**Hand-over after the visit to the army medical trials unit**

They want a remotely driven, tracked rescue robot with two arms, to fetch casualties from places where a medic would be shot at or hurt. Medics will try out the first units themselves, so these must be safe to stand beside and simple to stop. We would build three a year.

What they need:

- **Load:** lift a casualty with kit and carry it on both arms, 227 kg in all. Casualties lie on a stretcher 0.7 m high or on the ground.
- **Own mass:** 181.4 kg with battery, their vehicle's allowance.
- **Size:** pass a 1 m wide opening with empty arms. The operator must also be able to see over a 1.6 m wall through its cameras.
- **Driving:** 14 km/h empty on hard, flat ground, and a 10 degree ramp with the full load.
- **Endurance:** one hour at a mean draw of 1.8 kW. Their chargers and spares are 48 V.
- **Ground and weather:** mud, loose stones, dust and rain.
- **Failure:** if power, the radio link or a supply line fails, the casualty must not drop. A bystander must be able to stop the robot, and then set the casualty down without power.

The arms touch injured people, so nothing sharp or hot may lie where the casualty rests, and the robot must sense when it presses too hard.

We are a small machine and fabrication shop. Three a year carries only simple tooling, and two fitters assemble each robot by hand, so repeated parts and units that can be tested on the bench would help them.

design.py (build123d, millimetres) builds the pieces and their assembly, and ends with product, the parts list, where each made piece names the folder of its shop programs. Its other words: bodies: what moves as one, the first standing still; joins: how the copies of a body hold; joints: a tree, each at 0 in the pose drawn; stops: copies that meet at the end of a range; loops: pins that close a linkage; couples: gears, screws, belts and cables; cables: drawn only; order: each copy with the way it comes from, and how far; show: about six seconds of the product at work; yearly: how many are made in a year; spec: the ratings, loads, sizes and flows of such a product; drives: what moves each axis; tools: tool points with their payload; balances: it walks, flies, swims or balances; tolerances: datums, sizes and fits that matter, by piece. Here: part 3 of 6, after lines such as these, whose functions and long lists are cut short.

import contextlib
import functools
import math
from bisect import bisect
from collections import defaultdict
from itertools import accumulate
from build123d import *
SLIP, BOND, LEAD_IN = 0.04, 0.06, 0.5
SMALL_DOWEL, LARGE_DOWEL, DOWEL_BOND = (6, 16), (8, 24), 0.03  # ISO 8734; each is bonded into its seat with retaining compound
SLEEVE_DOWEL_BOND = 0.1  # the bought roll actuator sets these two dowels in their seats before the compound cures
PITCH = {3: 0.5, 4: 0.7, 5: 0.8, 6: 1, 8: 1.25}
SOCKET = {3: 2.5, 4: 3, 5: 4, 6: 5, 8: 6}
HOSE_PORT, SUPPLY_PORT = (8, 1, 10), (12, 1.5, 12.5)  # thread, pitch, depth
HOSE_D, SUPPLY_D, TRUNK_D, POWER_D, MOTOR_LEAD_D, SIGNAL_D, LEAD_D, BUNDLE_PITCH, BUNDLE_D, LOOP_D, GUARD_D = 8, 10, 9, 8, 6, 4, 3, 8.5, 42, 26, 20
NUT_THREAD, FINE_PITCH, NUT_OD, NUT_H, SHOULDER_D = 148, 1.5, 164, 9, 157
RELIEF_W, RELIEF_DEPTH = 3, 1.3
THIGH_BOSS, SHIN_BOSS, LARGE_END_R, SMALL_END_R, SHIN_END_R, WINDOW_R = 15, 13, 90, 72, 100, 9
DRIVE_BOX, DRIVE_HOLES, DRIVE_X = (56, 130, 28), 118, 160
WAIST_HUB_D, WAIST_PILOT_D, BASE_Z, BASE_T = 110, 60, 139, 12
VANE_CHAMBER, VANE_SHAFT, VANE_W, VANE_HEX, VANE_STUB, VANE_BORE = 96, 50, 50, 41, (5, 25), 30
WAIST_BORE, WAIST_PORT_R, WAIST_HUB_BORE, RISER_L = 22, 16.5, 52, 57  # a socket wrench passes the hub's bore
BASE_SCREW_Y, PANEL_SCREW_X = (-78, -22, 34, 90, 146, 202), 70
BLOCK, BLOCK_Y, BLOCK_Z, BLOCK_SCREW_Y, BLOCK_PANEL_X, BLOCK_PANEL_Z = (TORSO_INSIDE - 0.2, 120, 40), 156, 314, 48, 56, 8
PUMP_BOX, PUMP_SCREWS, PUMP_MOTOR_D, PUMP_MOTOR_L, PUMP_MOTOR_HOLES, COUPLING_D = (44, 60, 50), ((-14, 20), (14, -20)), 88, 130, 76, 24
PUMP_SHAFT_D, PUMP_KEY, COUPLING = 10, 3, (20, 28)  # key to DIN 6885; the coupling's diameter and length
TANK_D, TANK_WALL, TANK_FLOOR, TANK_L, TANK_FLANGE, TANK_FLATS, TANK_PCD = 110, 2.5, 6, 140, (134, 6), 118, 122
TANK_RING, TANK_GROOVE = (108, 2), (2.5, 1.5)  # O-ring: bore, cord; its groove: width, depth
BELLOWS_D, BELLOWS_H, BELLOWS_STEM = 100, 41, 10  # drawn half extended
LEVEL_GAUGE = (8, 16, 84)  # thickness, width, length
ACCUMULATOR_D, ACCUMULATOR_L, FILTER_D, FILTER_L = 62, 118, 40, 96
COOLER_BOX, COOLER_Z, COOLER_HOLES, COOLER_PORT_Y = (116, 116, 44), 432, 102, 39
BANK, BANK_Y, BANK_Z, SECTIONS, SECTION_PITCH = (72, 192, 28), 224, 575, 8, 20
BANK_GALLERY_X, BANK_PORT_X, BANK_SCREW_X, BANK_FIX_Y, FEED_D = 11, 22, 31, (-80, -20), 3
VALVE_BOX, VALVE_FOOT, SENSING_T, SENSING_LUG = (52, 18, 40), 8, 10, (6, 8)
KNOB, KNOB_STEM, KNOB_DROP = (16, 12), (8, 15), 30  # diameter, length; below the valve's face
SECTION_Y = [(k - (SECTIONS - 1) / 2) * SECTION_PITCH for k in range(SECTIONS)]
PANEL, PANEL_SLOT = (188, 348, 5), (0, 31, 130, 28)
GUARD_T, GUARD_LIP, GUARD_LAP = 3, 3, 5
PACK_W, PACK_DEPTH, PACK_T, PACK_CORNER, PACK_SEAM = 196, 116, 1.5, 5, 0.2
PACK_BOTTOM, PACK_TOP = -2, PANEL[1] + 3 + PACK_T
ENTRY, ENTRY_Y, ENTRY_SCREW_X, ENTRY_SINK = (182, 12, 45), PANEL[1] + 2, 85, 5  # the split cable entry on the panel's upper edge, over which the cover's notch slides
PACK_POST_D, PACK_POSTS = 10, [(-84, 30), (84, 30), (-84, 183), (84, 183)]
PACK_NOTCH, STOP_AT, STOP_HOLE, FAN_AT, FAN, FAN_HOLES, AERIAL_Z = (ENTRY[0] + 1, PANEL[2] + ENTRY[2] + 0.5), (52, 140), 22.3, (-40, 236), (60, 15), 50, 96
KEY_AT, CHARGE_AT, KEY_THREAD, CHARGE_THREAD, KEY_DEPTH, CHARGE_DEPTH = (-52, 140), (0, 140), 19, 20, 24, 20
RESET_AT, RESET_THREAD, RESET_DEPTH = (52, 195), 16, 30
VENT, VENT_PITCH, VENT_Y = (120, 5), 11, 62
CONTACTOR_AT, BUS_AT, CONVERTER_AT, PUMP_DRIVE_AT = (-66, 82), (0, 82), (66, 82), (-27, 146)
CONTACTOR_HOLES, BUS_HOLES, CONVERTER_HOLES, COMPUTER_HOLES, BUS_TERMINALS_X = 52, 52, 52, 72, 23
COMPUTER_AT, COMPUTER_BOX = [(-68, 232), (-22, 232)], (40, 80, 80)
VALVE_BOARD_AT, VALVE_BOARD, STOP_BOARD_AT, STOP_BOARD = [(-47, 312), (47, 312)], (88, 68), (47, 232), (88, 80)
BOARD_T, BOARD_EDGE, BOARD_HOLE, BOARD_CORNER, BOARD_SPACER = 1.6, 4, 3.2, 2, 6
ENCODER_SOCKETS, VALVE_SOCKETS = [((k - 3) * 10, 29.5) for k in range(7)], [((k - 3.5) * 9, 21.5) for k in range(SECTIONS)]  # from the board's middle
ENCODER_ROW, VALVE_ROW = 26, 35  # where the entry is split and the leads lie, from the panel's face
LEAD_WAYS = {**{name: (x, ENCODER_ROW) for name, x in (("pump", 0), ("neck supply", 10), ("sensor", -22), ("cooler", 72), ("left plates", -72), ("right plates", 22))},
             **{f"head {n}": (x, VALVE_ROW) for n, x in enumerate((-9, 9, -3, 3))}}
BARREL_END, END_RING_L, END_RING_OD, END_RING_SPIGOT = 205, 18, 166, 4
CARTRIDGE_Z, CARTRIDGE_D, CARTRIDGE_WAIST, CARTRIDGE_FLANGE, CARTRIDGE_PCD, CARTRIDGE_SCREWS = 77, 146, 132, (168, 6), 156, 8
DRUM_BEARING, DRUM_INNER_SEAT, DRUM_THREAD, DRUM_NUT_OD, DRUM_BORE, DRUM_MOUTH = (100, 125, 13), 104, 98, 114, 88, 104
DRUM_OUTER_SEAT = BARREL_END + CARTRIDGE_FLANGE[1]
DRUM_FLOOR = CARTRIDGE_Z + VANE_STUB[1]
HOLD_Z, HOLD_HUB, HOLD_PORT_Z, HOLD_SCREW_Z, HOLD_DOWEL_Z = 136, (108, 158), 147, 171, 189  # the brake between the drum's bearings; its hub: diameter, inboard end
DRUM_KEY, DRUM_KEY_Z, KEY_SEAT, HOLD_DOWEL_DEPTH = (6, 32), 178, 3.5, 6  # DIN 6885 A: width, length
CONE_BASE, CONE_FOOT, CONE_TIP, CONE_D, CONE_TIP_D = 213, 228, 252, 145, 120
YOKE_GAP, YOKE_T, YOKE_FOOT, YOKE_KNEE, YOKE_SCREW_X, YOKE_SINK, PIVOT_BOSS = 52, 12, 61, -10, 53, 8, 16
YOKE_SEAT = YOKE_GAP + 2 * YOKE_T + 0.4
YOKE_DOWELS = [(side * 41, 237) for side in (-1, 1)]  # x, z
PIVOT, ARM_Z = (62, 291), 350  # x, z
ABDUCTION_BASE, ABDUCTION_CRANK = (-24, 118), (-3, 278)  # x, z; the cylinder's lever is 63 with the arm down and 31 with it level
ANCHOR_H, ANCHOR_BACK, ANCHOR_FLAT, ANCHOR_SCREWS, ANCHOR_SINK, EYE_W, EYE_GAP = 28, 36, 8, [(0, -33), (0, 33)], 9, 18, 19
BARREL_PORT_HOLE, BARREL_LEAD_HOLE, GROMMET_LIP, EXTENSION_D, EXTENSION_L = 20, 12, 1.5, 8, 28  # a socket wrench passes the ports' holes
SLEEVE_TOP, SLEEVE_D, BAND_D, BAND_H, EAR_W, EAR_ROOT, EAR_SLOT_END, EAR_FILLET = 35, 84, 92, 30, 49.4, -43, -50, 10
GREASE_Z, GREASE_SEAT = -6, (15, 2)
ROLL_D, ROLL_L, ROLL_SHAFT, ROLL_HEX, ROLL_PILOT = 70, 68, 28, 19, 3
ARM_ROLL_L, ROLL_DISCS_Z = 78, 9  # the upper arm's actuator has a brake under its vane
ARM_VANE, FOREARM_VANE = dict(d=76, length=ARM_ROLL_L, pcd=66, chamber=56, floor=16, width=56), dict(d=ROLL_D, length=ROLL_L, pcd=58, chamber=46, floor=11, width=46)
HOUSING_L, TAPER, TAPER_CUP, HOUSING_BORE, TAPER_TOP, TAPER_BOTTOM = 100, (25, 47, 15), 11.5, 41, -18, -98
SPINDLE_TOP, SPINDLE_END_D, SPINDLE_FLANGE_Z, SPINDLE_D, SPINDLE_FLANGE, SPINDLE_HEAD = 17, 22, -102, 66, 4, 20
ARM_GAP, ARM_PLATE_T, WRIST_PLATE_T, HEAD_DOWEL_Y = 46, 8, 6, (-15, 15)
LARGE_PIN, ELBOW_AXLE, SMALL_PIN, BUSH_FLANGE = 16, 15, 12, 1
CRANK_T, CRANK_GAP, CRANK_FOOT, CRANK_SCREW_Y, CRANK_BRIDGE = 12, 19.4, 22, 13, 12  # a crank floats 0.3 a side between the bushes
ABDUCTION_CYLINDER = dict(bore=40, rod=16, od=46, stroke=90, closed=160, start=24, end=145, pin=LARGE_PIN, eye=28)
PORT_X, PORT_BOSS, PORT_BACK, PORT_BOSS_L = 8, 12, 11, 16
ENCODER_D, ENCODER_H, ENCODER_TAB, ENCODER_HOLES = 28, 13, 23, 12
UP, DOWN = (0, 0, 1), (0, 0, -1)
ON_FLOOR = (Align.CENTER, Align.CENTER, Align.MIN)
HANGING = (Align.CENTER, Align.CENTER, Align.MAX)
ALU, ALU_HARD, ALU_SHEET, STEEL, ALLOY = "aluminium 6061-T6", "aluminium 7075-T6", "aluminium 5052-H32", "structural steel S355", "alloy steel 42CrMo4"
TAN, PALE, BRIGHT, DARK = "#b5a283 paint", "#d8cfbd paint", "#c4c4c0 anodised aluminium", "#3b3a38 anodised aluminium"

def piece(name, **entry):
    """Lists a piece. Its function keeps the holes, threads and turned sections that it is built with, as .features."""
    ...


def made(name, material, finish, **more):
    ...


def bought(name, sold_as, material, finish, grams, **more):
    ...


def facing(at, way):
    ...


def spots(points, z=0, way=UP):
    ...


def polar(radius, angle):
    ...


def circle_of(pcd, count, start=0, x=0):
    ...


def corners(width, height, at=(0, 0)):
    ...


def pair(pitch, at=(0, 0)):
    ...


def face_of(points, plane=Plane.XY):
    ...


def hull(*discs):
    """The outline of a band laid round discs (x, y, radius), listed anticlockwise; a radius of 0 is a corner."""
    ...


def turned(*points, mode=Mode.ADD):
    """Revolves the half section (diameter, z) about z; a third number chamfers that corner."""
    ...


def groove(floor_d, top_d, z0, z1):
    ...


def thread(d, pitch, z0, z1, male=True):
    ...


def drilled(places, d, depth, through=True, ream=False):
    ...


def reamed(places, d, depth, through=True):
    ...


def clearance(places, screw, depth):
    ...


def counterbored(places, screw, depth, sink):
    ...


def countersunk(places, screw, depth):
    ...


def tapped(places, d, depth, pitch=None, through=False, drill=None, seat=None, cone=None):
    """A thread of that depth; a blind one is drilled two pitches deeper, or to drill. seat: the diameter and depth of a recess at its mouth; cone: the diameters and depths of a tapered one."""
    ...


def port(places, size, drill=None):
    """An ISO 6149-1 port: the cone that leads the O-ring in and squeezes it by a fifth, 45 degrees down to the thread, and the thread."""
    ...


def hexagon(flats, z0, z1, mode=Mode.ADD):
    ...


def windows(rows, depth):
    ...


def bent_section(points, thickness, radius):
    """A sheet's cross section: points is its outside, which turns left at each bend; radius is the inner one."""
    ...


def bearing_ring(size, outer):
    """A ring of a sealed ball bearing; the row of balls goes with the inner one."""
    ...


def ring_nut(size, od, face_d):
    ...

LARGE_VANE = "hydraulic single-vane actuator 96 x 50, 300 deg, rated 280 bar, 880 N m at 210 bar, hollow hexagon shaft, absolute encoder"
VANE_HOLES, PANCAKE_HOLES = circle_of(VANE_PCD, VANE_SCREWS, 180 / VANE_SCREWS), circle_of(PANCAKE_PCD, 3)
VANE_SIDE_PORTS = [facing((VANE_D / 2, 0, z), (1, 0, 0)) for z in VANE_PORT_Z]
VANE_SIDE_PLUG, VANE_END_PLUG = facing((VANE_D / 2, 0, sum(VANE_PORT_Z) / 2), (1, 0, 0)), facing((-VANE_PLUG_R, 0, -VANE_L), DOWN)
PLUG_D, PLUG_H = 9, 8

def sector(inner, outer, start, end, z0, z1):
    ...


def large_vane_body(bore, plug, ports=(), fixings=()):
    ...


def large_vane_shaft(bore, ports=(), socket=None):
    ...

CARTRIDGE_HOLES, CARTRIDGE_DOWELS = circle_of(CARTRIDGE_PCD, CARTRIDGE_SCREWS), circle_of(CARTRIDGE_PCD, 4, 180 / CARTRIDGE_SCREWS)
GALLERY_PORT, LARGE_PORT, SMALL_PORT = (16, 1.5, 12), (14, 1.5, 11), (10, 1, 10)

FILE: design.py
def keyed_shaft(root, tip, play=0.0, mode=Mode.ADD):
    """The pump's or its motor's shaft with its key, or the bore that takes it."""
    with BuildSketch(Plane.XY.offset(root), mode=Mode.PRIVATE) as section:
        Circle(PUMP_SHAFT_D / 2 + play)
        Rectangle(PUMP_SHAFT_D / 2 + 0.4 * PUMP_KEY + 4 * play, PUMP_KEY + 2 * play, align=(Align.MIN, Align.CENTER))
    extrude(section.sketch, tip - root, mode=mode)


@bought("Pump coupling", "sleeve coupling 20 x 28, bore 10 with 3 mm keyway, 15 N m", "steel", "blackened steel", 50)
def make_pump_coupling():
    d, length = COUPLING
    with BuildPart() as coupling:
        turned((0, -length / 2), (d, -length / 2, LEAD_IN), (d, length / 2, LEAD_IN), (0, length / 2))
        keyed_shaft(-length / 2, length / 2, SLIP / 2, Mode.SUBTRACT)
    return coupling.part


PUMP_PILOT = (BLOCK[2] - COUPLING[1]) / 2 - 0.2  # of pump and motor, between which the coupling floats; each shaft reaches 13.5 into it


@bought("Pump", "gear pump 1.6 cm3, 280 bar, keyed 10 mm shaft, 6.3 l/min at 4200 rpm, with check valve, suction strainer and face O-rings", "aluminium body", "bright aluminium", 480)
def make_pump():
    with BuildPart() as pump:
        Box(*PUMP_BOX, align=HANGING)
        chamfer(pump.edges().filter_by(Axis.Z), 4)
        Cylinder(COUPLING_D / 2 - 0.05, PUMP_PILOT, align=ON_FLOOR)
        keyed_shaft(PUMP_PILOT, BLOCK[2] / 2 - 0.5)
        Cylinder(12, PUMP_BOX[2] + 6, align=HANGING)  # strainer
        clearance(spots(PUMP_SCREWS), 6, PUMP_BOX[2])
    return pump.part


PUMP_MOTOR_PLUG = facing((20, 20, PUMP_MOTOR_L), UP)


@bought("Pump motor", "brushless pump motor 88 mm, 48 V, 2.8 kW, 4200 rpm, keyed 10 mm shaft, with Hall sensors", "aluminium case", "black paint", 3300)
def make_pump_motor():
    with BuildPart() as motor:
        with BuildSketch():
            RectangleRounded(PUMP_MOTOR_D + 2, PUMP_MOTOR_D + 2, 7)
        extrude(amount=8)
        turned((0, -PUMP_PILOT), (COUPLING_D - 0.1, -PUMP_PILOT), (COUPLING_D - 0.1, 0), (PUMP_MOTOR_D, 0), (PUMP_MOTOR_D, PUMP_MOTOR_L, 4), (0, PUMP_MOTOR_L))
        keyed_shaft(-PUMP_PILOT, 0.5 - BLOCK[2] / 2)
        clearance(spots(corners(PUMP_MOTOR_HOLES, PUMP_MOTOR_HOLES), 8), 6, 8)
        with Locations(PUMP_MOTOR_PLUG):
            Cylinder(8, PLUG_H, align=ON_FLOOR)
    return motor.part


@made("Reservoir", ALU, "#e6e4de paint")
def make_reservoir():
    """It is sealed and filled without air, so the pump is fed in any posture and the oil can't foam."""
    (flange_d, flange_t), bore = TANK_FLANGE, TANK_D - 2 * TANK_WALL
    with BuildPart() as tank:
        turned((0, -TANK_L), (TANK_D, -TANK_L, 2), (TANK_D, -flange_t), (flange_d, -flange_t), (flange_d, 0, LEAD_IN), (bore, 0, LEAD_IN), (bore, TANK_FLOOR - TANK_L), (0, TANK_FLOOR - TANK_L))
        with BuildSketch():  # groove of the O-ring
            Circle(TANK_RING[0] / 2 + TANK_GROOVE[0])
            Circle(TANK_RING[0] / 2, mode=Mode.SUBTRACT)
        extrude(amount=-TANK_GROOVE[1], mode=Mode.SUBTRACT)
        Box(TANK_FLATS, TANK_FLATS, TANK_L, align=HANGING, mode=Mode.INTERSECT)
        clearance(spots(circle_of(TANK_PCD, 4, 45)), 5, flange_t)
        tapped([facing((0, 0, -TANK_L), DOWN)], BELLOWS_STEM, TANK_FLOOR, 1, through=True)
    return tank.part


@bought("Reservoir bellows", "compensating bellows 100 mm, NBR, 6 to 76 high, 0.49 l, ring magnet on its top, vented through its M10 x 1 stem with face seal", "rubber NBR on a steel plate", "black rubber", 105)
def make_reservoir_bellows():
    """The accumulator, the rods and the oil's warming move 0.32 l. Filled cold, with the rods in and no pressure, to 27 high, it keeps 0.07 l or more in hand at either end."""
    folds = lambda less: [(BELLOWS_D - less - 12 * (k % 2), 2 + k * (BELLOWS_H - 4) / 6) for k in range(7)]
    with BuildPart() as bellows:
        turned((4, -TANK_FLOOR), (BELLOWS_STEM, -TANK_FLOOR), (BELLOWS_STEM, 0), (BELLOWS_D, 0), *folds(0), (BELLOWS_D, BELLOWS_H), (0, BELLOWS_H), (0, BELLOWS_H - 2), *folds(4)[::-1], (4, 2))
        thread(BELLOWS_STEM, 1, 0, -TANK_FLOOR)
    return bellows.part


@bought("Level gauge", "magnetic level indicator, 70 mm flap scale with fill mark, 5 V output, self-adhesive back for a 110 mm tank", "polycarbonate", "clear", 16)
def make_level_gauge():
    """It follows the bellows' magnet through the wall and is read through the frame's window. The controller stops the pump 5 mm before either end."""
    thickness, width, length = LEVEL_GAUGE
    with BuildPart() as gauge:
        Box(TANK_D / 2 + thickness, width, length, align=(Align.MAX, Align.CENTER, Align.MIN))
        Cylinder(TANK_D / 2, length, align=ON_FLOOR, mode=Mode.SUBTRACT)
        with Locations(*[(-TANK_D / 2 - thickness, 0, z) for z in range(7, length, 10)]):
            Box(0.6, width / 2, 0.6, mode=Mode.SUBTRACT)
    return gauge.part


@piece("Reservoir seal", bought="ORING 108x2", material="rubber NBR", finish="black rubber")
def make_reservoir_seal():
    bore, cord = TANK_RING
    with BuildPart() as seal:
        Torus((bore + cord) / 2, cord / 2)
    return seal.part


def screw_in(size, flats, height, bore=0):
    """The stud and hexagon of a part that screws into a port."""
    d, pitch, depth = size
    Cylinder(d / 2, depth - 2, align=HANGING)
    thread(d, pitch, 0, 2 - depth)
    hexagon(flats, 0, height)
    if bore:
        Cylinder(bore / 2, 2 * depth, mode=Mode.SUBTRACT)


@bought("Accumulator", "diaphragm accumulator 0.25 l, 330 bar, M14 x 1.5", "steel", "#6f6a3c paint", 1150)
def make_accumulator():
    with BuildPart() as vessel:
        with Locations((0, 0, 10)):
            Cylinder(ACCUMULATOR_D / 2, ACCUMULATOR_L - 10, align=ON_FLOOR)
        fillet(vessel.edges().filter_by(GeomType.CIRCLE), 16)
        screw_in(LARGE_PORT, 22, 10, 6)
    return vessel.part


FILTER_OUTLET = facing((0, 0, FILTER_L), UP)


@bought("Pressure filter", "in-line pressure filter 10 micron, 350 bar, M14 x 1.5 in, M12 x 1.5 out", "aluminium", "blue anodised aluminium", 260)
def make_pressure_filter():
    with BuildPart() as bowl:
        turned((0, 8), (FILTER_D, 8, 2), (FILTER_D, FILTER_L, 2), (0, FILTER_L))
        screw_in(LARGE_PORT, 22, 8, 6)
        port([FILTER_OUTLET], SUPPLY_PORT)
    return bowl.part


SENSOR_L, SPILL_TAIL = 46, (22, 18)


@bought("Pressure sensor", "pressure transmitter 0 to 400 bar, 5 V, M10 x 1", "stainless steel", "steel", 45)
def make_pressure_sensor():
    with BuildPart() as sensor:
        turned((0, 6), (16, 6), (16, SENSOR_L - 8), (10, SENSOR_L - 8), (10, SENSOR_L), (0, SENSOR_L))
        screw_in(SMALL_PORT, 17, 6)
    return sensor.part


@bought("Relief valve", "relief valve cartridge, preset to 230 bar, M10 x 1, open outlet", "brass", "brass", 25)
def make_relief_valve():
    with BuildPart() as valve:
        Cylinder(5.5, 34, align=ON_FLOOR)
        screw_in(SMALL_PORT, 12, 6, 3)
    return valve.part


@bought("Tank relief valve", "low-pressure relief valve, opens at 3 bar, 15 l/min, M12 x 1.5 with O-ring, swivelling hose tail", "brass", "brass", 55)
def make_tank_relief_valve():
    with BuildPart() as valve:
        Cylinder(8.5, 26, align=ON_FLOOR)
        with Locations(facing((0, 0, SPILL_TAIL[1]), (1, 0, 0))):
            Cylinder(4, SPILL_TAIL[0], align=ON_FLOOR)
        screw_in(SUPPLY_PORT, 17, 8, 6)
    return valve.part


COOLER_PORTS = [facing((k * COOLER_PORT_Y, k * COOLER_BOX[1] / 2, COOLER_BOX[2] / 2), (0, k, 0)) for k in (1, -1)]


@bought("Oil cooler", "air-blast oil cooler 116 x 116 with fan 24 V 6 W, M12 x 1.5 ports", "aluminium", "black paint", 620)
def make_oil_cooler():
    with BuildPart() as cooler:
        Box(*COOLER_BOX, align=ON_FLOOR)
        fillet(cooler.edges().filter_by(Axis.Z), 4)
        with GridLocations(9, 0, 9, 1):  # air ways between the fins
            Box(5, 76, COOLER_BOX[2], align=ON_FLOOR, mode=Mode.SUBTRACT)
        port(COOLER_PORTS, SUPPLY_PORT)
        tapped(spots(corners(COOLER_HOLES, COOLER_HOLES), 0, DOWN), 5, 9)
    return cooler.part


def gallery_ends(end):
    """Pressure, then return."""
    return [facing((k * BANK_GALLERY_X, end * BANK[1] / 2, BANK[2] / 2), (0, end, 0)) for k in (-1, 1)]


@made("Valve manifold", ALU_HARD, BRIGHT)
def make_valve_manifold():
    width, length, height = BANK
    across = lambda x: [(k * x, y) for y in SECTION_Y for k in (-1, 1)]
    with BuildPart() as manifold:
        Box(*BANK, align=ON_FLOOR)
        port(gallery_ends(-1) + gallery_ends(1), SUPPLY_PORT, length / 2 + 1)
        drilled(spots(across(BANK_GALLERY_X), 0, DOWN), FEED_D, height / 2 - 2, through=False)
        drilled(spots(across(BANK_PORT_X), 0, DOWN), FEED_D, height - HOSE_PORT[2], through=False)
        port(spots(across(BANK_PORT_X), height), HOSE_PORT)
        tapped(spots(across(BANK_SCREW_X), 0, DOWN), 4, 10)
        tapped([facing((k * width / 2, y, height / 2), (k, 0, 0)) for k in (-1, 1) for y in BANK_FIX_Y], 6, 11)
    return manifold.part


KNOB_SEAT = facing((VALVE_BOX[0] / 2, 0, -KNOB_DROP), (1, 0, 0))
VALVE_SCREWS = [(k * BANK_SCREW_X, 0) for k in (-1, 1)]


def valve_section():
    Box(BANK[0], VALVE_BOX[1], VALVE_FOOT, align=HANGING)
    case = Box(*VALVE_BOX, align=HANGING, mode=Mode.PRIVATE)
    add(case.chamfer(2, None, case.edges().group_by(Axis.Z)[0]))
    clearance(spots(VALVE_SCREWS), 4, VALVE_FOOT)


@bought("Valve", "proportional 4/3 valve 3 l/min, rated 280 bar, force motor 24 V 0.5 A, with pilot-operated checks, 250 bar port reliefs, O-rings and a lowering needle that throttles both ports to return", "steel and aluminium", "black paint", 180)
def make_valve():
    with BuildPart() as valve:
        valve_section()
        tapped([KNOB_SEAT], 5, 9)
    return valve.part

@bought("Dump valve", "4/2 poppet valve, rated 350 bar, solenoid 24 V 0.5 A, with O-rings: with current it feeds both work ports, without it vents them and the pressure gallery to return", "steel and aluminium", "red paint", 160)
def make_dump_valve():
    with BuildPart() as valve:
        valve_section()
    return valve.part


def knob():
    (d, length), (stem, reach) = KNOB, KNOB_STEM
    with BuildPart() as grip:
        turned((0, -7), (5, -7), (5, 0), (stem, 0), (stem, reach), (d, reach), (d, reach + length, 1), (0, reach + length))
        thread(5, PITCH[5], 0, -7)
        with Locations((0, 0, reach)), PolarLocations(d / 2 + 1, 6):
            Cylinder(2.5, length, align=ON_FLOOR, mode=Mode.SUBTRACT)
    return grip.part


@bought("Lowering knob", "fluted knob 16 mm on a 15 mm stem, M5, red, for a valve's lowering needle", "plastic and steel", "#c0281e plastic", 7)
def make_lowering_knob():
    """On shoulders and elbows, which set a casualty down."""
    return knob()


@bought("Release knob", "fluted knob 16 mm on a 15 mm stem, M5, black, for a valve's lowering needle", "plastic and steel", "black plastic", 7)
def make_release_knob():
    return knob()


@bought("Sensing plate", "sandwich plate with a pressure transmitter in each work port, 0 to 350 bar, 24 V 10 mA, CAN tap, with O-rings", "aluminium 7075 body", "blue anodised aluminium", 38)
def make_sensing_plate():
    """Its two pressures give a joint's torque, which the controller limits."""
    reach, width = SENSING_LUG
    with BuildPart() as plate:
        Box(BANK[0], VALVE_BOX[1], SENSING_T, align=HANGING)
        with Locations((-BANK[0] / 2 - reach / 2, 0)):
            Box(reach, width, SENSING_T, align=HANGING)
        drilled([facing((-BANK[0] / 2 - reach / 2, width / 2, -SENSING_T / 2), (0, 1, 0))], LEAD_D, width)  # the bus lead passes through the tap
        drilled(spots([(k * x, 0) for k in (-1, 1) for x in (BANK_GALLERY_X, BANK_PORT_X)]), FEED_D, SENSING_T)
        clearance(spots(VALVE_SCREWS), 4, SENSING_T)
    return plate.part


FITTING_L, BURST_L, SUPPLY_FITTING_L, ELBOW_H, BANJO_H = 19, 24, 23, 12, 7
FORK_TAILS = [facing((0, 0, 12), (k, 0, 2)) for k in (-1, 1)]


@bought("Hose fitting", "crimped swivel hose fitting DN3, M8 x 1 male with O-ring, 350 bar", "steel", "yellow zinc steel", 12)
def make_hose_fitting():
    with BuildPart() as fitting:
        Cylinder(4.8, FITTING_L, align=ON_FLOOR)
        screw_in(HOSE_PORT, 12, 5)
    return fitting.part


@bought("Burst valve", "in-line hose-burst valve, shuts above 4 l/min, M8 x 1 male with O-ring and female, 350 bar", "steel", "zinc steel", 17)
def make_burst_valve():
    with BuildPart() as valve:
        screw_in(HOSE_PORT, 12, BURST_L, 3)
        port(spots([(0, 0)], BURST_L), HOSE_PORT)
    return valve.part


@bought("Hose fork", "crimped swivel Y fitting for two DN3 hoses, M8 x 1 male with O-ring, 350 bar", "steel", "yellow zinc steel", 26)
def make_hose_fork():
    with BuildPart() as fitting:
        Cylinder(5.5, 16, align=ON_FLOOR)
        with Locations(FORK_TAILS):
            Cylinder(4.8, FITTING_L, align=ON_FLOOR)
        screw_in(HOSE_PORT, 12, 5)
    return fitting.part


@bought("Hose elbow", "crimped banjo hose fitting DN3 with M8 x 1 bolt, 350 bar", "steel", "yellow zinc steel", 22)
def make_hose_elbow():
    with BuildPart() as fitting:
        Cylinder(7, 2 * BANJO_H - 1, align=ON_FLOOR)
        with Locations(facing((0, 0, BANJO_H), (1, 0, 0))):
            Cylinder(4.8, FITTING_L, align=ON_FLOOR)
        hexagon(11, 2 * BANJO_H - 1, 2 * BANJO_H + 3)
        screw_in(HOSE_PORT, 11, 1)
    return fitting.part


@bought("Port riser", "hexagon port extension 57 long, M8 x 1 male with O-ring and female, 350 bar", "steel", "zinc steel", 52)
def make_port_riser():
    with BuildPart() as riser:
        screw_in(HOSE_PORT, 12, RISER_L)
        Hole(FEED_D / 2)
        port(spots([(0, 0)], RISER_L), HOSE_PORT)
    return riser.part


@bought("Supply fitting", "crimped swivel hose fitting DN5, M12 x 1.5 male with O-ring, 350 bar", "steel", "yellow zinc steel", 28)
def make_supply_fitting():
    with BuildPart() as fitting:
        Cylinder(6.5, SUPPLY_FITTING_L, align=ON_FLOOR)
        screw_in(SUPPLY_PORT, 17, 7, 5)
    return fitting.part


@bought("Supply elbow", "crimped banjo hose fitting DN5 with M12 x 1.5 bolt, 350 bar", "steel", "yellow zinc steel", 45)
def make_supply_elbow():
    with BuildPart() as fitting:
        Cylinder(9, 20, align=ON_FLOOR)
        with Locations(facing((0, 0, ELBOW_H), (1, 0, 0))):
            Cylinder(6.5, SUPPLY_FITTING_L, align=ON_FLOOR)
        hexagon(15, 20, 25)
        screw_in(SUPPLY_PORT, 15, 2, 5)
    return fitting.part


@bought("Pressure gauge", "back entry pressure gauge 40 mm, 0 to 400 bar, M16 x 1.5 with O-ring", "stainless steel", "steel", 90)
def make_pressure_gauge():
    with BuildPart() as gauge:
        turned((0, 12), (40, 12, 2), (40, 30, 1), (35, 30), (35, 29), (0, 29))
        screw_in(GALLERY_PORT, 21, 12)
    return gauge.part


@bought("Manifold plug", "screw plug M12 x 1.5 with O-ring", "steel", "zinc steel", 14)
def make_manifold_plug():
    with BuildPart() as plug:
        screw_in(SUPPLY_PORT, 17, 6)
    return plug.part


@bought("Filler plug", "self-sealing fill and bleed coupling M12 x 1.5 with cap and O-ring", "brass", "brass", 22)
def make_filler_plug():
    with BuildPart() as plug:
        Cylinder(7.5, 15, align=ON_FLOOR)
        screw_in(SUPPLY_PORT, 17, 8, 4)
    return plug.part


# ======================================== Backpack ========================================

PANEL_HOLES = [(k * PANEL_SCREW_X, BASE_T / 2) for k in (-1, 1)] + [(k * BLOCK_PANEL_X, BLOCK_Z + BLOCK_PANEL_Z - BASE_Z) for k in (-1, 1)]
PUMP_DRIVE_SCREWS = [(PUMP_DRIVE_AT[0] + k * DRIVE_HOLES / 2, PUMP_DRIVE_AT[1]) for k in (-1, 1)]
UNIT_SCREWS = {"Contactor": [pair(CONTACTOR_HOLES, CONTACTOR_AT)], "Bus block": [pair(BUS_HOLES, BUS_AT)], "Converter": [pair(CONVERTER_HOLES, CONVERTER_AT)],
               "Computer": [pair(COMPUTER_HOLES, at) for at in COMPUTER_AT]}
BOARDS = [("Valve board", VALVE_BOARD, at) for at in VALVE_BOARD_AT] + [("Stop board", STOP_BOARD, STOP_BOARD_AT)]
PACK_POST_L, ENTRY_SCREWS = PACK_DEPTH - PACK_T - PANEL[2], [(k * ENTRY_SCREW_X, ENTRY_Y + ENTRY[1] / 2) for k in (-1, 1)]


def board_holes(size, at=(0, 0)):
    return corners(size[0] - 2 * BOARD_EDGE, size[1] - 2 * BOARD_EDGE, at)


@made("Electronics panel", ALU, BRIGHT)
def make_electronics_panel():
    width, height, thickness = PANEL
    with BuildPart() as panel:
        with BuildSketch():
            with Locations((0, height / 2)):
                RectangleRounded(width, height, 2)
            with Locations((0, ENTRY_Y)):  # the entry's tab
                RectangleRounded(ENTRY[0], 2 * ENTRY[1], 2)
        extrude(amount=thickness)
        windows([PANEL_SLOT], thickness)
        clearance(spots(PANEL_HOLES, thickness), 5, thickness)
        countersunk(spots(PACK_POSTS, 0, DOWN), 5, thickness)
        tapped(spots(ENTRY_SCREWS + PUMP_DRIVE_SCREWS + [hole for units in UNIT_SCREWS.values() for holes in units for hole in holes], thickness), 4, thickness, through=True)
        tapped(spots([hole for _, size, at in BOARDS for hole in board_holes(size, at)], thickness), 3, thickness, through=True)
    return panel.part


@made("Panel guard", "rubber NBR", "black rubber")
def make_panel_guard():
    _, _, length, width = PANEL_SLOT
    with BuildPart() as guard:
        with BuildSketch():
            RectangleRounded(length + 2 * GUARD_LAP, width + 2 * GUARD_LAP, WINDOW_R + GUARD_LAP)
            RectangleRounded(length - 2 * GUARD_LIP, width - 2 * GUARD_LIP, WINDOW_R - GUARD_LIP, mode=Mode.SUBTRACT)
        extrude(amount=GUARD_T)
    return guard.part


def entry_comb(bottom, top):
    """One layer of the cable entry. Each lead is laid into its half hole with its plugs on, and the next layer grips it."""
    length, thickness, height = ENTRY
    ways = [(at[0] + x, row, LEAD_D) for at in VALVE_BOARD_AT for row, sockets in ((ENCODER_ROW, ENCODER_SOCKETS), (VALVE_ROW, VALVE_SOCKETS)) for x, _ in sockets]
    ways += [(*at, TRUNK_D if name == "pump" else LEAD_D) for name, at in LEAD_WAYS.items()]
    with BuildPart() as comb:
        with BuildSketch(Plane.XZ.offset(-ENTRY_Y)):
            with Locations((0, bottom)):
                Rectangle(length, top - bottom, align=(Align.CENTER, Align.MIN))
            for x, z, d in ways:
                if z in (bottom, top):
                    with Locations((x, z)):
                        Circle(d / 2, mode=Mode.SUBTRACT)
        extrude(amount=-thickness)
        counterbored(spots(ENTRY_SCREWS, height), 4, height, ENTRY_SINK)
    return comb.part


@made("Entry base", "PETG", "black plastic")
def make_entry_base():
    return entry_comb(0, ENCODER_ROW)


@made("Entry comb", "PETG", "black plastic")
def make_entry_comb():
    return entry_comb(ENCODER_ROW, VALVE_ROW)


@made("Entry cap", "PETG", "black plastic")
def make_entry_cap():
    return entry_comb(VALVE_ROW, ENTRY[2])


@made("Backpack post", ALU, BRIGHT)
def make_backpack_post():
    with BuildPart() as bar:
        Cylinder(PACK_POST_D / 2, PACK_POST_L, align=ON_FLOOR)
        tapped([facing((0, 0, 0), DOWN), facing((0, 0, PACK_POST_L), UP)], 5, 11)
    return bar.part


@made("Backpack cover", ALU_SHEET, "#e6e4de paint")
def make_backpack_cover():
    middle, height, wall = (PACK_TOP + PACK_BOTTOM) / 2, PACK_TOP - PACK_BOTTOM, PACK_DEPTH - PACK_CORNER - 1
    channel = lambda span: bent_section([(span / 2, 1), (span / 2, PACK_DEPTH), (-span / 2, PACK_DEPTH), (-span / 2, 1)], PACK_T, PACK_T)
    with BuildPart() as cover:
        extrude(Plane.XZ.offset(-middle) * channel(PACK_W), height / 2 - PACK_CORNER, both=True)
        extrude(Pos(0, middle) * (Plane.YZ * channel(height)), PACK_W / 2 - PACK_CORNER, both=True)
        with Locations((0, middle, 1)):  # the end walls lap over the sides' edges and close the corners
            with GridLocations(0, height - PACK_T, 1, 2):
                Box(PACK_W, PACK_T, wall, align=ON_FLOOR)
            with GridLocations(PACK_W - PACK_T, 0, 2, 1):
                Box(PACK_T, height - 2 * (PACK_T + PACK_SEAM), wall, align=ON_FLOOR)
        with Locations((0, PACK_TOP, 0)):  # over the cable entry
            Box(PACK_NOTCH[0], 4 * PACK_T, PACK_NOTCH[1], align=ON_FLOOR, mode=Mode.SUBTRACT)
        with BuildSketch(Plane.XY.offset(PACK_DEPTH)):
            with Locations((0, VENT_Y)), GridLocations(0, VENT_PITCH, 1, 4):
                SlotOverall(*VENT)
            with Locations(FAN_AT), GridLocations(0, VENT[1] + 3, 1, 5):
                SlotOverall(FAN[0] - 12, VENT[1])
        extrude(amount=-PACK_T, mode=Mode.SUBTRACT)
        clearance(spots(PACK_POSTS, PACK_DEPTH), 5, PACK_T)
        clearance(spots(corners(FAN_HOLES, FAN_HOLES, FAN_AT), PACK_DEPTH), 4, PACK_T)
        for at, d in ((STOP_AT, STOP_HOLE), (KEY_AT, KEY_THREAD + 0.2), (CHARGE_AT, CHARGE_THREAD + 0.2), (RESET_AT, RESET_THREAD + 0.2)):
            drilled(spots([at], PACK_DEPTH), d, PACK_T)
        drilled([facing((0, PACK_TOP, AERIAL_Z), (0, 1, 0))], 12.5, PACK_T)
    return cover.part


def footed_box(width, holes, height):
    Box(width, holes + 8, 4, align=ON_FLOOR)
    Box(width, holes - 10, height, align=ON_FLOOR)
    clearance(spots(pair(holes), 4), 4, 4)


@bought("Contactor", "sealed DC contactor 48 V 250 A, 24 V coil, with precharge and 3 s off-delay", "plastic and copper", "black plastic", 330)
def make_contactor():
    with BuildPart() as contactor:
        footed_box(30, CONTACTOR_HOLES, 6)
        Cylinder(21, 52, align=ON_FLOOR)
        with GridLocations(20, 0, 2, 1):
            Cylinder(4, 60, align=ON_FLOOR)
    return contactor.part


@bought("Bus block", "covered two-pole bus bar 48 V with main fuse 200 A, three branch fuses 80 A behind the contactor, two of 15 A before it, and eight-way terminal rows for the safe 24 V and for CAN", "plastic and copper", "red plastic", 240)
def make_bus_block():
    with BuildPart() as block:
        footed_box(76, BUS_HOLES, 32)
        with Locations((BUS_TERMINALS_X, 0, 32)), GridLocations(6, 5, 2, 8):
            Box(3, 3, 4, align=HANGING, mode=Mode.SUBTRACT)
    return block.part


@bought("Converter", "DC converter 48 V to 24 V 15 A, 12 V 8 A and 5 V 3 A, with remote on input", "aluminium case", "grey anodised aluminium", 290)
def make_converter():
    with BuildPart() as converter:
        footed_box(52, CONVERTER_HOLES, 30)
    return converter.part


@bought("Computer", "fanless embedded computer 12 V 15 W, with CAN, Ethernet, USB and radio", "aluminium case", "dark grey anodised aluminium", 380)
def make_computer():
    width, _, height = COMPUTER_BOX
    with BuildPart() as computer:
        footed_box(width, COMPUTER_HOLES, height)
        with Locations((0, 0, height)), GridLocations(8, 0, 4, 1):
            Box(4, COMPUTER_HOLES - 30, 5, align=HANGING, mode=Mode.SUBTRACT)
    return computer.part


def bare_board(size):
    with BuildPart() as board:
        with BuildSketch():
            RectangleRounded(*size, BOARD_CORNER)
        extrude(amount=BOARD_T)
        drilled(spots(board_holes(size), BOARD_T), BOARD_HOLE, BOARD_T)
    return board.part


@made("Valve board", "FR4", "green")
def make_valve_board():
    return bare_board(VALVE_BOARD)


@made("Stop board", "FR4", "green")
def make_stop_board():
    return bare_board(STOP_BOARD)


@bought("Board spacer", "aluminium spacer 6 x 3.2 x 6", "aluminium", "bright aluminium", 0.3)
def make_board_spacer():
    with BuildPart() as spacer:
        turned((BOARD_HOLE, 0), (6, 0), (6, BOARD_SPACER), (BOARD_HOLE, BOARD_SPACER))
    return spacer.part


@bought("Fan", "fan 60 x 60 x 15, 24 V 2 W, with threaded inserts", "plastic", "black plastic", 35)
def make_fan():
    size, depth = FAN
    with BuildPart() as fan:
        Box(size, size, depth, align=HANGING)
        Hole(size / 2 - 2)
        Cylinder(12, depth, align=HANGING)
        with Locations((0, 0, -depth / 2)), PolarLocations(19, 7):
            Box(20, 1, depth - 2, rotation=(40, 0, 0))
        tapped(spots(corners(FAN_HOLES, FAN_HOLES)), 4, depth, through=True)
    return fan.part


STOP_BUTTON, STOP_DEPTH = "emergency stop switch for a 22 mm hole, 40 mm mushroom head, twist release, two NC contacts 24 V 3 A", 47


@bought("Stop button", STOP_BUTTON, "plastic", "red plastic", 55)
def make_stop_button():
    with BuildPart() as button:
        turned((0, -STOP_DEPTH), (19, -STOP_DEPTH), (19, -14), (22, -14), (22, 0), (29.5, 0), (29.5, 11), (20, 11), (20, 20), (40, 20), (40, 39, 7), (0, 39))
        thread(22, 1.5, 0, -14)
    return button.part


@bought("Stop button ring", STOP_BUTTON, "plastic", "black plastic", 3)
def make_stop_button_ring():
    with BuildPart() as ring:
        turned((22, 0), (29, 0), (29, -6), (22, -6))
        thread(22, 1.5, 0, -6, male=False)
    return ring.part


AERIAL = "radio and satellite aerial 2.4 GHz and GNSS, M12 x 1 stud with nut"


@bought("Aerial", AERIAL, "plastic", "black plastic", 50)
def make_aerial():
    with BuildPart() as aerial:
        turned((0, -10), (12, -10), (12, 0), (30, 0), (24, 42, 6), (0, 42))
        thread(12, 1, 0, -10)
    return aerial.part


def panel_nut(d):
    with BuildPart() as nut:
        hexagon(d + 4, -4, 0)
        Hole(d / 2)
        thread(d, 1, 0, -4, male=False)
    return nut.part


@bought("Aerial nut", AERIAL, "brass", "nickel", 4)
def make_aerial_nut():
    return panel_nut(12)


KEY_SWITCH, CHARGE_SOCKET = "key switch for a 19 mm hole, off and on, 60 V 2 A, with nut", "charging socket for a 20 mm hole, two shrouded contacts, 60 V 15 A, with cap and nut"


def panel_body(d, depth, height):
    turned((0, -depth), (d - 3, -depth), (d - 3, -12), (d, -12), (d, 0), (d + 4, 0), (d + 4, height, 1), (0, height))
    thread(d, 1, 0, -12)


@bought("Key switch", KEY_SWITCH, "zinc alloy", "chrome", 28)
def make_key_switch():
    with BuildPart() as switch:
        panel_body(KEY_THREAD, KEY_DEPTH, 4)
        Box(2, 8, 20, mode=Mode.SUBTRACT)
    return switch.part


@bought("Key switch nut", KEY_SWITCH, "brass", "nickel", 6)
def make_key_switch_nut():
    return panel_nut(KEY_THREAD)


RESET_BUTTON = "push button for a 16 mm hole, momentary, flush blue head, one changeover contact 24 V 3 A, with nut"


@bought("Reset button", RESET_BUTTON, "stainless steel", "#2456a8 plastic", 16)
def make_reset_button():
    with BuildPart() as button:
        panel_body(RESET_THREAD, RESET_DEPTH, 2)
    return button.part


@bought("Reset button nut", RESET_BUTTON, "brass", "nickel", 4)
def make_reset_button_nut():
    return panel_nut(RESET_THREAD)


@bought("Charge socket", CHARGE_SOCKET, "plastic and brass", "black plastic", 20)
def make_charge_socket():
    with BuildPart() as socket:
        panel_body(CHARGE_THREAD, CHARGE_DEPTH, 10)
    return socket.part


@bought("Charge socket nut", CHARGE_SOCKET, "brass", "nickel", 6)
def make_charge_socket_nut():
    return panel_nut(CHARGE_THREAD)


# ======================================== Shoulder ========================================

YOKE_HOLES = corners(2 * YOKE_SCREW_X, YOKE_GAP + YOKE_T)
YOKE_ENCODER = Pos(PIVOT) * Rot(0, 0, 235)


def yoke_dowels(y):
    return [facing((x, side * y, z), (0, side, 0)) for side in (1, -1) for x, z in YOKE_DOWELS]


def encoder_holes(place):
    return [tuple((place * Pos(x, y)).position)[:2] for x, y in pair(ENCODER_HOLES, (ENCODER_TAB, 0))]


@bought("Shoulder actuator", LARGE_VANE + ", side ports", "aluminium 7075 body", "grey anodised aluminium", 1850)
def make_shoulder_actuator():
    return large_vane_body(VANE_BORE, VANE_SIDE_PLUG, VANE_SIDE_PORTS)


@bought("Shoulder actuator shaft", LARGE_VANE + ", side ports", "alloy steel", "bright steel", 950)
def make_shoulder_actuator_shaft():
    return large_vane_shaft(VANE_BORE)


def round_the_brake(d, z, angles=(0,)):
    return [facing((*polar(d / 2, angle), z), (*polar(1, angle), 0)) for angle in angles]


def brake_dowels(d):
    return round_the_brake(d, HOLD_DOWEL_Z, range(45, 360, 90))


@made("Shoulder cartridge", ALU, BRIGHT)
def make_shoulder_cartridge():
    """The brake lies against the step in its bore, and is the outer bearing's shoulder."""
    _, seat, width = DRUM_BEARING
    inner, flange, wall = DRUM_INNER_SEAT + width, CARTRIDGE_FLANGE[0], (CARTRIDGE_D - seat) / 2
    with BuildPart() as cartridge:
        turned((seat, CARTRIDGE_Z, LEAD_IN), (CARTRIDGE_D, CARTRIDGE_Z, 1), (CARTRIDGE_D, BARREL_END), (flange, BARREL_END), (flange, DRUM_OUTER_SEAT, LEAD_IN), (seat, DRUM_OUTER_SEAT, LEAD_IN),
               (seat, HOLD_Z), (seat - 5, HOLD_Z), (seat - 5, inner), (seat, inner))
        groove(CARTRIDGE_WAIST, CARTRIDGE_D, CARTRIDGE_Z + 22, HOLD_DOWEL_Z - 8)
        clearance(spots(CARTRIDGE_HOLES, DRUM_OUTER_SEAT), 5, CARTRIDGE_FLANGE[1])
        reamed(spots(CARTRIDGE_DOWELS, DRUM_OUTER_SEAT), SMALL_DOWEL[0], CARTRIDGE_FLANGE[1])
        tapped(spots(VANE_HOLES, CARTRIDGE_Z, DOWN), 6, 17)
        reamed(brake_dowels(CARTRIDGE_D), SMALL_DOWEL[0] + DOWEL_BOND, wall + 1)
        for z, d in ((HOLD_PORT_Z, BARREL_PORT_HOLE), (HOLD_SCREW_Z, BARREL_LEAD_HOLE)):
            drilled(round_the_brake(CARTRIDGE_WAIST, z), d, wall)
    return cartridge.part


SHOULDER_BRAKE = "spring-applied multi-disc holding brake 100 x 125 x 62, 800 N m, released by oil from 60 bar, rated 280 bar, with hand release screw"
HOLD_END, HOLD_PORT = DRUM_OUTER_SEAT - DRUM_BEARING[2], round_the_brake(DRUM_BEARING[1], HOLD_PORT_Z)[0]
DRUM_KEYS = [Plane(origin=(0, k * (DRUM_BEARING[0] / 2 - KEY_SEAT), DRUM_KEY_Z), x_dir=UP, z_dir=(0, k, 0)).location for k in (-1, 1)]


@bought("Shoulder brake", SHOULDER_BRAKE, "steel", "blackened steel", 1250)
def make_shoulder_brake():
    (bore, od, _), (hub, hub_z) = DRUM_BEARING, HOLD_HUB
    with BuildPart() as brake:
        turned((bore + 1, HOLD_Z), (od, HOLD_Z, LEAD_IN), (od, HOLD_END, LEAD_IN), (hub + 0.6, HOLD_END), (hub + 0.6, hub_z - 0.3), (bore + 1, hub_z - 0.3))
        turned((bore + 3, HOLD_PORT_Z - 5), (bore + 8, HOLD_PORT_Z - 5), (bore + 8, HOLD_PORT_Z + 5), (bore + 3, HOLD_PORT_Z + 5), mode=Mode.SUBTRACT)  # the piston's chamber
        port([HOLD_PORT], HOSE_PORT, HOSE_PORT[2] - 1)
        reamed(brake_dowels(od), SMALL_DOWEL[0], HOLD_DOWEL_DEPTH + 0.2, through=False)
        with BuildSketch(round_the_brake(od, HOLD_SCREW_Z)[0]):  # the release screw's socket
            RegularPolygon(SOCKET[6] / 2, 6, major_radius=False)
        extrude(amount=-4, mode=Mode.SUBTRACT)
    return brake.part


@bought("Shoulder brake hub", SHOULDER_BRAKE, "steel", "bright steel", 380)
def make_shoulder_brake_hub():
    bore, (od, end), width = DRUM_BEARING[0], HOLD_HUB, DRUM_KEY[0]
    with BuildPart() as hub:
        turned((bore + SLIP, end), (od, end), (od, HOLD_END - 0.3), (bore + SLIP, HOLD_END - 0.3, LEAD_IN))
        Box(width, bore + 2 * (width - KEY_SEAT + 0.3), HOLD_END, align=ON_FLOOR, mode=Mode.SUBTRACT)
    return hub.part


def key_outline():
    width, length = DRUM_KEY
    return hull(((width - length) / 2, 0, width / 2), ((length - width) / 2, 0, width / 2))


@bought("Drum key", "parallel key DIN6885 A 6 x 6 x 32, steel C45", "steel C45", "bright steel", 8.68)
def make_drum_key():
    with BuildPart() as key:
        extrude(key_outline(), DRUM_KEY[0], dir=UP)
    return key.part


@bought("Drum bearing outer ring", "thin section bearing 100 x 125 x 13, radial, sealed, 18.3 kN", "bearing steel", "ground steel", 145)
def make_drum_bearing_outer_ring():
    return bearing_ring(DRUM_BEARING, True)


@bought("Drum bearing inner ring", "thin section bearing 100 x 125 x 13, radial, sealed, 18.3 kN", "bearing steel", "ground steel", 165)
def make_drum_bearing_inner_ring():
    return bearing_ring(DRUM_BEARING, False)


@made("Shoulder drum", ALU_HARD, TAN)
def make_shoulder_drum():
    bore, end = DRUM_BEARING[0], CARTRIDGE_Z + VANE_STUB[0]
    seat_end, thread_end = DRUM_INNER_SEAT + 0.5, DRUM_INNER_SEAT - NUT_H - 2
    with BuildPart() as drum:
        turned((VANE_HEX, end), (DRUM_THREAD - 6, end, LEAD_IN), (DRUM_THREAD - 6, thread_end), (DRUM_THREAD, thread_end, 1.2), (DRUM_THREAD, seat_end), (bore, seat_end, LEAD_IN), (bore, DRUM_OUTER_SEAT),
               (bore + 6, DRUM_OUTER_SEAT), (bore + 6, CONE_BASE), (CONE_D, CONE_BASE), (CONE_D, CONE_FOOT), (CONE_TIP_D, CONE_TIP), (DRUM_MOUTH, CONE_TIP, 1), (DRUM_MOUTH, CONE_BASE + 5),
               (DRUM_BORE, CONE_BASE - 3), (DRUM_BORE, DRUM_FLOOR), (VANE_HEX, DRUM_FLOOR))
        groove(DRUM_THREAD - 2 * RELIEF_DEPTH, DRUM_THREAD, seat_end, seat_end - RELIEF_W)
        thread(DRUM_THREAD, FINE_PITCH, thread_end, seat_end - RELIEF_W)
        hexagon(VANE_HEX + 0.1, end, DRUM_FLOOR, Mode.SUBTRACT)
        for seat in DRUM_KEYS:
            extrude(seat * key_outline(), DRUM_KEY[0], dir=Plane(seat).z_dir, mode=Mode.SUBTRACT)
        with Locations((0, 0, CONE_FOOT)):  # seat of the yoke's cheeks
            Box(CONE_D, YOKE_SEAT, CONE_TIP - CONE_FOOT, align=ON_FLOOR, mode=Mode.SUBTRACT)
        counterbored(spots(YOKE_HOLES, CONE_BASE, DOWN), 8, CONE_FOOT - CONE_BASE, YOKE_SINK)
        counterbored(spots(ANCHOR_SCREWS, end, DOWN), 8, DRUM_FLOOR - end, ANCHOR_SINK)
        reamed(yoke_dowels(CONE_TIP_D / 2), LARGE_DOWEL[0] + DOWEL_BOND, (CONE_TIP_D - YOKE_SEAT) / 2)
    return drum.part


@made("Drum nut", ALU, DARK)
def make_drum_nut():
    return ring_nut(DRUM_THREAD, DRUM_NUT_OD, DRUM_BEARING[0] + 6)


LOCK_Y = [side * (CRANK_GAP + CRANK_T) / 2 for side in (-1, 1)]  # of the set screws that hold a rod pin by its grooves
ANCHOR_PIN_Z = ABDUCTION_BASE[1] - DRUM_FLOOR
ANCHOR_LOCKS = spots([(ABDUCTION_BASE[0], y) for y in LOCK_Y], 0, DOWN)


def anchor_outline():
    with BuildSketch() as outline:
        Circle(DRUM_BORE / 2 - 0.5)
        with Locations((ANCHOR_BACK + DRUM_BORE / 2, 0)):
            Rectangle(DRUM_BORE, DRUM_BORE, mode=Mode.SUBTRACT)
        with Locations((-DRUM_BORE / 2 - ANCHOR_FLAT, 0)):  # flats for the pin's ends
            Rectangle(DRUM_BORE, 2 * DRUM_BORE, mode=Mode.SUBTRACT)
        add(hull((-DRUM_BORE / 2 + 7, -ARM_GAP / 2 + 1, 0), (0, -ARM_GAP / 2 + 1, 0), (0, ARM_GAP / 2 - 1, 0), (-DRUM_BORE / 2 + 7, ARM_GAP / 2 - 1, 0)))
        fillet([v for v in outline.vertices() if abs(v.X + ANCHOR_FLAT) < 0.01 and abs(v.Y) < ARM_GAP / 2], 7)
        add(hull((-DRUM_BORE, 0, EYE_GAP / 2), (ABDUCTION_BASE[0] + 12, 0, EYE_GAP / 2)), mode=Mode.SUBTRACT)
    return outline.sketch


@made("Cylinder anchor", ALU_HARD, BRIGHT)
def make_cylinder_anchor():
    with BuildPart() as anchor:
        extrude(anchor_outline(), ANCHOR_H)
        reamed([facing((ABDUCTION_BASE[0], ARM_GAP / 2 - 1, ANCHOR_PIN_Z), (0, 1, 0))], LARGE_PIN, ARM_GAP - 2)
        tapped(spots(ANCHOR_SCREWS, 0, DOWN), 8, 17)
        tapped(ANCHOR_LOCKS, 4, ANCHOR_PIN_Z - LARGE_PIN / 2 + 2, through=True)
    return anchor.part


@made("Yoke cheek", ALU_HARD, TAN)
def make_yoke_cheek():
    with BuildPart() as cheek:
        with BuildSketch() as outline:  # the rod's pin passes above the knee
            add(hull((YOKE_KNEE, CONE_FOOT, 0), (YOKE_FOOT, CONE_FOOT, 0), (*PIVOT, PIVOT_BOSS), (YOKE_KNEE, CONE_TIP, 0)))
            with Locations((0, CONE_FOOT)):
                Rectangle(2 * YOKE_FOOT, CONE_TIP - CONE_FOOT, align=(Align.CENTER, Align.MIN))
            fillet(outline.vertices().sort_by_distance((YOKE_KNEE, CONE_TIP))[0], PIVOT_BOSS)
        extrude(amount=YOKE_T)
        reamed(spots([PIVOT], YOKE_T), LARGE_PIN + 2, YOKE_T)
        reamed(spots(YOKE_DOWELS, YOKE_T), LARGE_DOWEL[0], YOKE_T)
        tapped([facing((k * YOKE_SCREW_X, CONE_FOOT, YOKE_T / 2), (0, -1, 0)) for k in (-1, 1)], 8, 15)
        tapped(spots(encoder_holes(YOKE_ENCODER), YOKE_T), 3, YOKE_T, through=True)
    return cheek.part


def cylinder_ports(size):
    """The wrist's lie along its barrel, on both sides of a rib that meets stretcher or ground before they do."""
    if "rib" in size:
        return [facing((k * (PORT_X + 3), size["od"] / 2 + 5, size["end"] - PORT_BOSS_L), DOWN) for k in (-1, 1)]
    return [facing((k * PORT_X, size["od"] / 2 + PORT_BOSS, size["end"] - PORT_BACK), (0, 1, 0)) for k in (-1, 1)]


def cylinder_barrel(size, eye_width):
    """Its origin is the base pin, which lies along x; the rod comes out along z. Both ports are at the head."""
    floor = size["start"] + 4
    with BuildPart() as barrel:
        Cylinder(size["eye"] / 2, eye_width, rotation=(0, 90, 0))
        Box(EYE_W, size["pin"], size["start"], align=ON_FLOOR)
        if "rib" in size:
            (thickness, height), r = size["rib"], size["od"] / 2
            with Locations((0, 0, size["end"] - PORT_BOSS_L / 2)):
                Box(4 * PORT_X + thickness, r + PORT_BOSS, PORT_BOSS_L, align=(Align.CENTER, Align.MIN, Align.CENTER))
            extrude(face_of([(0, size["start"]), (r, size["start"]), (r + height, size["start"] + height), (r + height, size["end"] - 6), (r + PORT_BOSS, size["end"]), (0, size["end"])], Plane.YZ), thickness / 2, both=True)
        else:
            with Locations((0, 0, size["end"] - PORT_BACK)):
                Box(4 * PORT_X, size["od"] / 2 + PORT_BOSS, PORT_BOSS_L, align=(Align.CENTER, Align.MIN, Align.CENTER))
        turned((0, size["start"]), (size["od"], size["start"], 2), (size["od"], size["end"], 1), (0, size["end"]))
        with Locations((0, 0, floor)):
            Cylinder(size["bore"] / 2, size["stroke"] + size["rod"] * 0.75, align=ON_FLOOR, mode=Mode.SUBTRACT)
            Cylinder(size["rod"] / 2 + 0.05, size["end"], align=ON_FLOOR, mode=Mode.SUBTRACT)
        Cylinder(size["pin"] / 2, eye_width, rotation=(0, 90, 0), mode=Mode.SUBTRACT)
        port(cylinder_ports(size), HOSE_PORT)
    return barrel.part


def cylinder_rod(size):
    """Its origin is the pin in its eye."""
    low = size["start"] + 4 - size["closed"]
    piston = low + size["rod"] * 0.75
    with BuildPart() as rod:
        turned((0, low), (size["bore"] - 0.1, low), (size["bore"] - 0.1, piston), (size["rod"], piston), (size["rod"], 0), (0, 0))
        Cylinder(size["eye"] / 2, EYE_W, rotation=(0, 90, 0))
        Cylinder(size["pin"] / 2, EYE_W, rotation=(0, 90, 0), mode=Mode.SUBTRACT)
    return rod.part


SHOULDER_CYLINDER = "hydraulic cylinder 40/16 x 90, rated 280 bar, bushed eyes for 16 mm pins"
ELBOW_CYLINDER = "hydraulic cylinder 38/16 x 82, rated 280 bar, bushed cross tube and eye for 16 mm pins"
WRIST_CYLINDER = "hydraulic cylinder 25/12 x 52, rated 280 bar, bushed cross tube and eye for 12 mm pins, ports along the barrel beside a guard rib"


@bought("Shoulder cylinder", SHOULDER_CYLINDER, "steel", "grey steel", 750)
def make_shoulder_cylinder():
    return cylinder_barrel(ABDUCTION_CYLINDER, EYE_W)


@bought("Shoulder cylinder rod", SHOULDER_CYLINDER, "steel", "chrome", 335)
def make_shoulder_cylinder_rod():
    return cylinder_rod(ABDUCTION_CYLINDER)


# ======================================== Arm ========================================

ARM_ACTUATOR = "hydraulic single-vane actuator 56 x 56, 200 deg, rated 280 bar, 345 N m at 210 bar, hexagon socket, absolute encoder, end ports, with spring-applied disc brake 300 N m, released by oil from 60 bar"
FOREARM_ACTUATOR = "hydraulic single-vane actuator 46 x 46, 200 deg, rated 280 bar, 160 N m at 210 bar, hexagon socket, absolute encoder, side ports"
TAPER_BEARING = "tapered roller bearing 25 x 47 x 15, series 320, 27 kN"
SLEEVE_HOLES, ROLL_HOLES = circle_of(ARM_VANE["pcd"], 4), circle_of(FOREARM_VANE["pcd"], 4)
SLEEVE_DOWELS = circle_of(ARM_VANE["pcd"], 2, 45)
ROLL_END_PORTS, ROLL_END_PLUG = spots([polar(20, angle) for angle in (45, 135)], ARM_ROLL_L), facing((0, -12, ARM_ROLL_L), UP)
ROLL_BRAKE_PORT, = round_the_brake(ARM_VANE["d"], ROLL_DISCS_Z, [115])
ROLL_SIDE_PORTS = [facing((x, y, ROLL_L / 2), (x, y, 0)) for x, y in (polar(ROLL_D / 2, angle) for angle in (60, 120))]
ROLL_SIDE_PLUG = facing((0, ROLL_D / 2, ROLL_L / 4), (0, 1, 0))
SLEEVE_PIVOT, SLEEVE_CRANK = [(z - ARM_Z, x) for x, z in (PIVOT, ABDUCTION_CRANK)]
EAR_BOSS = 15

def small_vane_body(size, ports, plug, dowels=(), brake=False):
    length, floor = size["length"], size["floor"]
    with BuildPart() as body:
        turned((ROLL_SHAFT + 0.2, -ROLL_PILOT), (TAPER[1] - SLIP, -ROLL_PILOT, LEAD_IN), (TAPER[1] - SLIP, 0), (size["d"], 0), (size["d"], length, 1), (0, length), (0, length - 6), (ROLL_SHAFT + 0.2, length - 6))
        add(sector(ROLL_SHAFT - 2, size["chamber"], 155, 385, floor, floor + size["width"]), mode=Mode.SUBTRACT)
        if brake:
            with Locations((0, 0, ROLL_DISCS_Z)):
                Cylinder(size["chamber"] / 2, 8.4, mode=Mode.SUBTRACT)
        clearance(spots(circle_of(size["pcd"], 4), length), 6, length)
        if dowels:
            reamed(spots(dowels, 0, DOWN), SMALL_DOWEL[0], 8, through=False)
        port(ports, HOSE_PORT)
        with Locations(plug * Pos(0, 0, -1)):
            Cylinder(PLUG_D / 2, PLUG_H + 1, align=ON_FLOOR)
    return body.part


def small_vane_shaft(size, brake=False):
    top, floor = size["length"] - 6.2, size["floor"]
    with BuildPart() as shaft:
        turned((0, -ROLL_PILOT), (ROLL_SHAFT, -ROLL_PILOT), (ROLL_SHAFT, top), (0, top))
        add(sector(ROLL_SHAFT - 2, size["chamber"] - 0.3, 256, 284, floor + 0.15, floor + size["width"] - 0.15))
        if brake:
            with Locations((0, 0, ROLL_DISCS_Z)):
                Cylinder(size["chamber"] / 2 - 1, 8)
        hexagon(ROLL_HEX + 0.1, -ROLL_PILOT, SPINDLE_TOP + 1, Mode.SUBTRACT)
    return shaft.part


@bought("Arm roll actuator", ARM_ACTUATOR, "aluminium 7075 body", "#6b6d72 anodised aluminium", 680)
def make_arm_roll_actuator():
    return small_vane_body(ARM_VANE, [*ROLL_END_PORTS, ROLL_BRAKE_PORT], ROLL_END_PLUG, SLEEVE_DOWELS, brake=True)


@bought("Arm roll actuator shaft", ARM_ACTUATOR, "alloy steel", "bright steel", 440)
def make_arm_roll_actuator_shaft():
    return small_vane_shaft(ARM_VANE, brake=True)


@bought("Forearm roll actuator", FOREARM_ACTUATOR, "aluminium 7075 body", TAN, 560)
def make_forearm_roll_actuator():
    return small_vane_body(FOREARM_VANE, ROLL_SIDE_PORTS, ROLL_SIDE_PLUG)


@bought("Forearm roll actuator shaft", FOREARM_ACTUATOR, "alloy steel", "bright steel", 300)
def make_forearm_roll_actuator_shaft():
    return small_vane_shaft(FOREARM_VANE)


def housing_bore(top):
    """The seats of two taper roller bearings, back to back, from the lower end up."""
    _, seat, width = TAPER
    return [(seat, top - HOUSING_L, LEAD_IN), (seat, top + TAPER_BOTTOM + width), (HOUSING_BORE, top + TAPER_BOTTOM + width), (HOUSING_BORE, top + TAPER_TOP - width), (seat, top + TAPER_TOP - width), (seat, top, LEAD_IN)]


def sleeve_outline(diameter):
    reach = EAR_BOSS - SLEEVE_CRANK[0]
    with BuildSketch() as outline:
        Circle(diameter / 2)
        Rectangle(reach, EAR_W, align=(Align.MAX, Align.CENTER))
        fillet(outline.vertices().filter_by_position(Axis.X, EAR_ROOT, 0), EAR_FILLET)
        add(hull((-2 * reach, 0, EYE_GAP / 2), (EAR_SLOT_END - EYE_GAP / 2, 0, EYE_GAP / 2)), mode=Mode.SUBTRACT)
    return outline.sketch


def ear_profile():
    return hull((EAR_ROOT, SLEEVE_TOP - HOUSING_L, 0), (EAR_ROOT, SLEEVE_PIVOT[1] + 8, 0), (*SLEEVE_PIVOT, EAR_BOSS), (*SLEEVE_CRANK, EAR_BOSS))


SLEEVE_SET_SCREW = facing((SLEEVE_PIVOT[0], (EAR_W + EYE_GAP) / 4, SLEEVE_PIVOT[1] + EAR_BOSS), UP)
GREASE_PORTS = [facing((0, side * SLEEVE_D / 2, GREASE_Z), (0, side, 0)) for side in (-1, 1)]


@made("Arm sleeve", ALU_HARD, PALE)
def make_arm_sleeve():
    bottom, band = SLEEVE_TOP - HOUSING_L, SLEEVE_TOP - BAND_H
    with BuildPart() as sleeve:
        extrude(Pos(0, 0, bottom) * sleeve_outline(SLEEVE_D), band - bottom)
        extrude(Pos(0, 0, band) * sleeve_outline(BAND_D), SLEEVE_PIVOT[1] + EAR_BOSS - band)
        with BuildSketch(Plane.XZ):
            add(ear_profile())
            with Locations((EAR_ROOT, bottom)):
                Rectangle(2 * BAND_D, HOUSING_L, align=Align.MIN)
        extrude(amount=BAND_D, both=True, mode=Mode.INTERSECT)
        turned((0, bottom - 1), (SLEEVE_D, bottom - 1), (SLEEVE_D, bottom), *housing_bore(SLEEVE_TOP), (SLEEVE_D, SLEEVE_TOP), (SLEEVE_D, SLEEVE_TOP + 1), (0, SLEEVE_TOP + 1), mode=Mode.SUBTRACT)
        reamed([facing((x, EAR_W / 2, z), (0, 1, 0)) for x, z in (SLEEVE_PIVOT, SLEEVE_CRANK)], LARGE_PIN, EAR_W)
        tapped(spots(SLEEVE_HOLES, SLEEVE_TOP), 6, 14)
        drilled(spots(SLEEVE_DOWELS, SLEEVE_TOP), SMALL_DOWEL[0] + SLEEVE_DOWEL_BOND, 11, through=False)
        tapped([SLEEVE_SET_SCREW], 4, EAR_BOSS - LARGE_PIN / 2 + 2, through=True)
        tapped(GREASE_PORTS, 8, (SLEEVE_D - HOUSING_BORE) / 2 + 1, through=True, seat=GREASE_SEAT)
    return sleeve.part


@made("Forearm housing", ALU, TAN)
def make_forearm_housing():
    with BuildPart() as housing:
        turned(*housing_bore(0), (ROLL_D, 0, LEAD_IN), (ROLL_D, -40), (SPINDLE_D - 4, -60), (SPINDLE_D - 4, -HOUSING_L, 1))
        tapped(spots(ROLL_HOLES), 6, 18)
    return housing.part
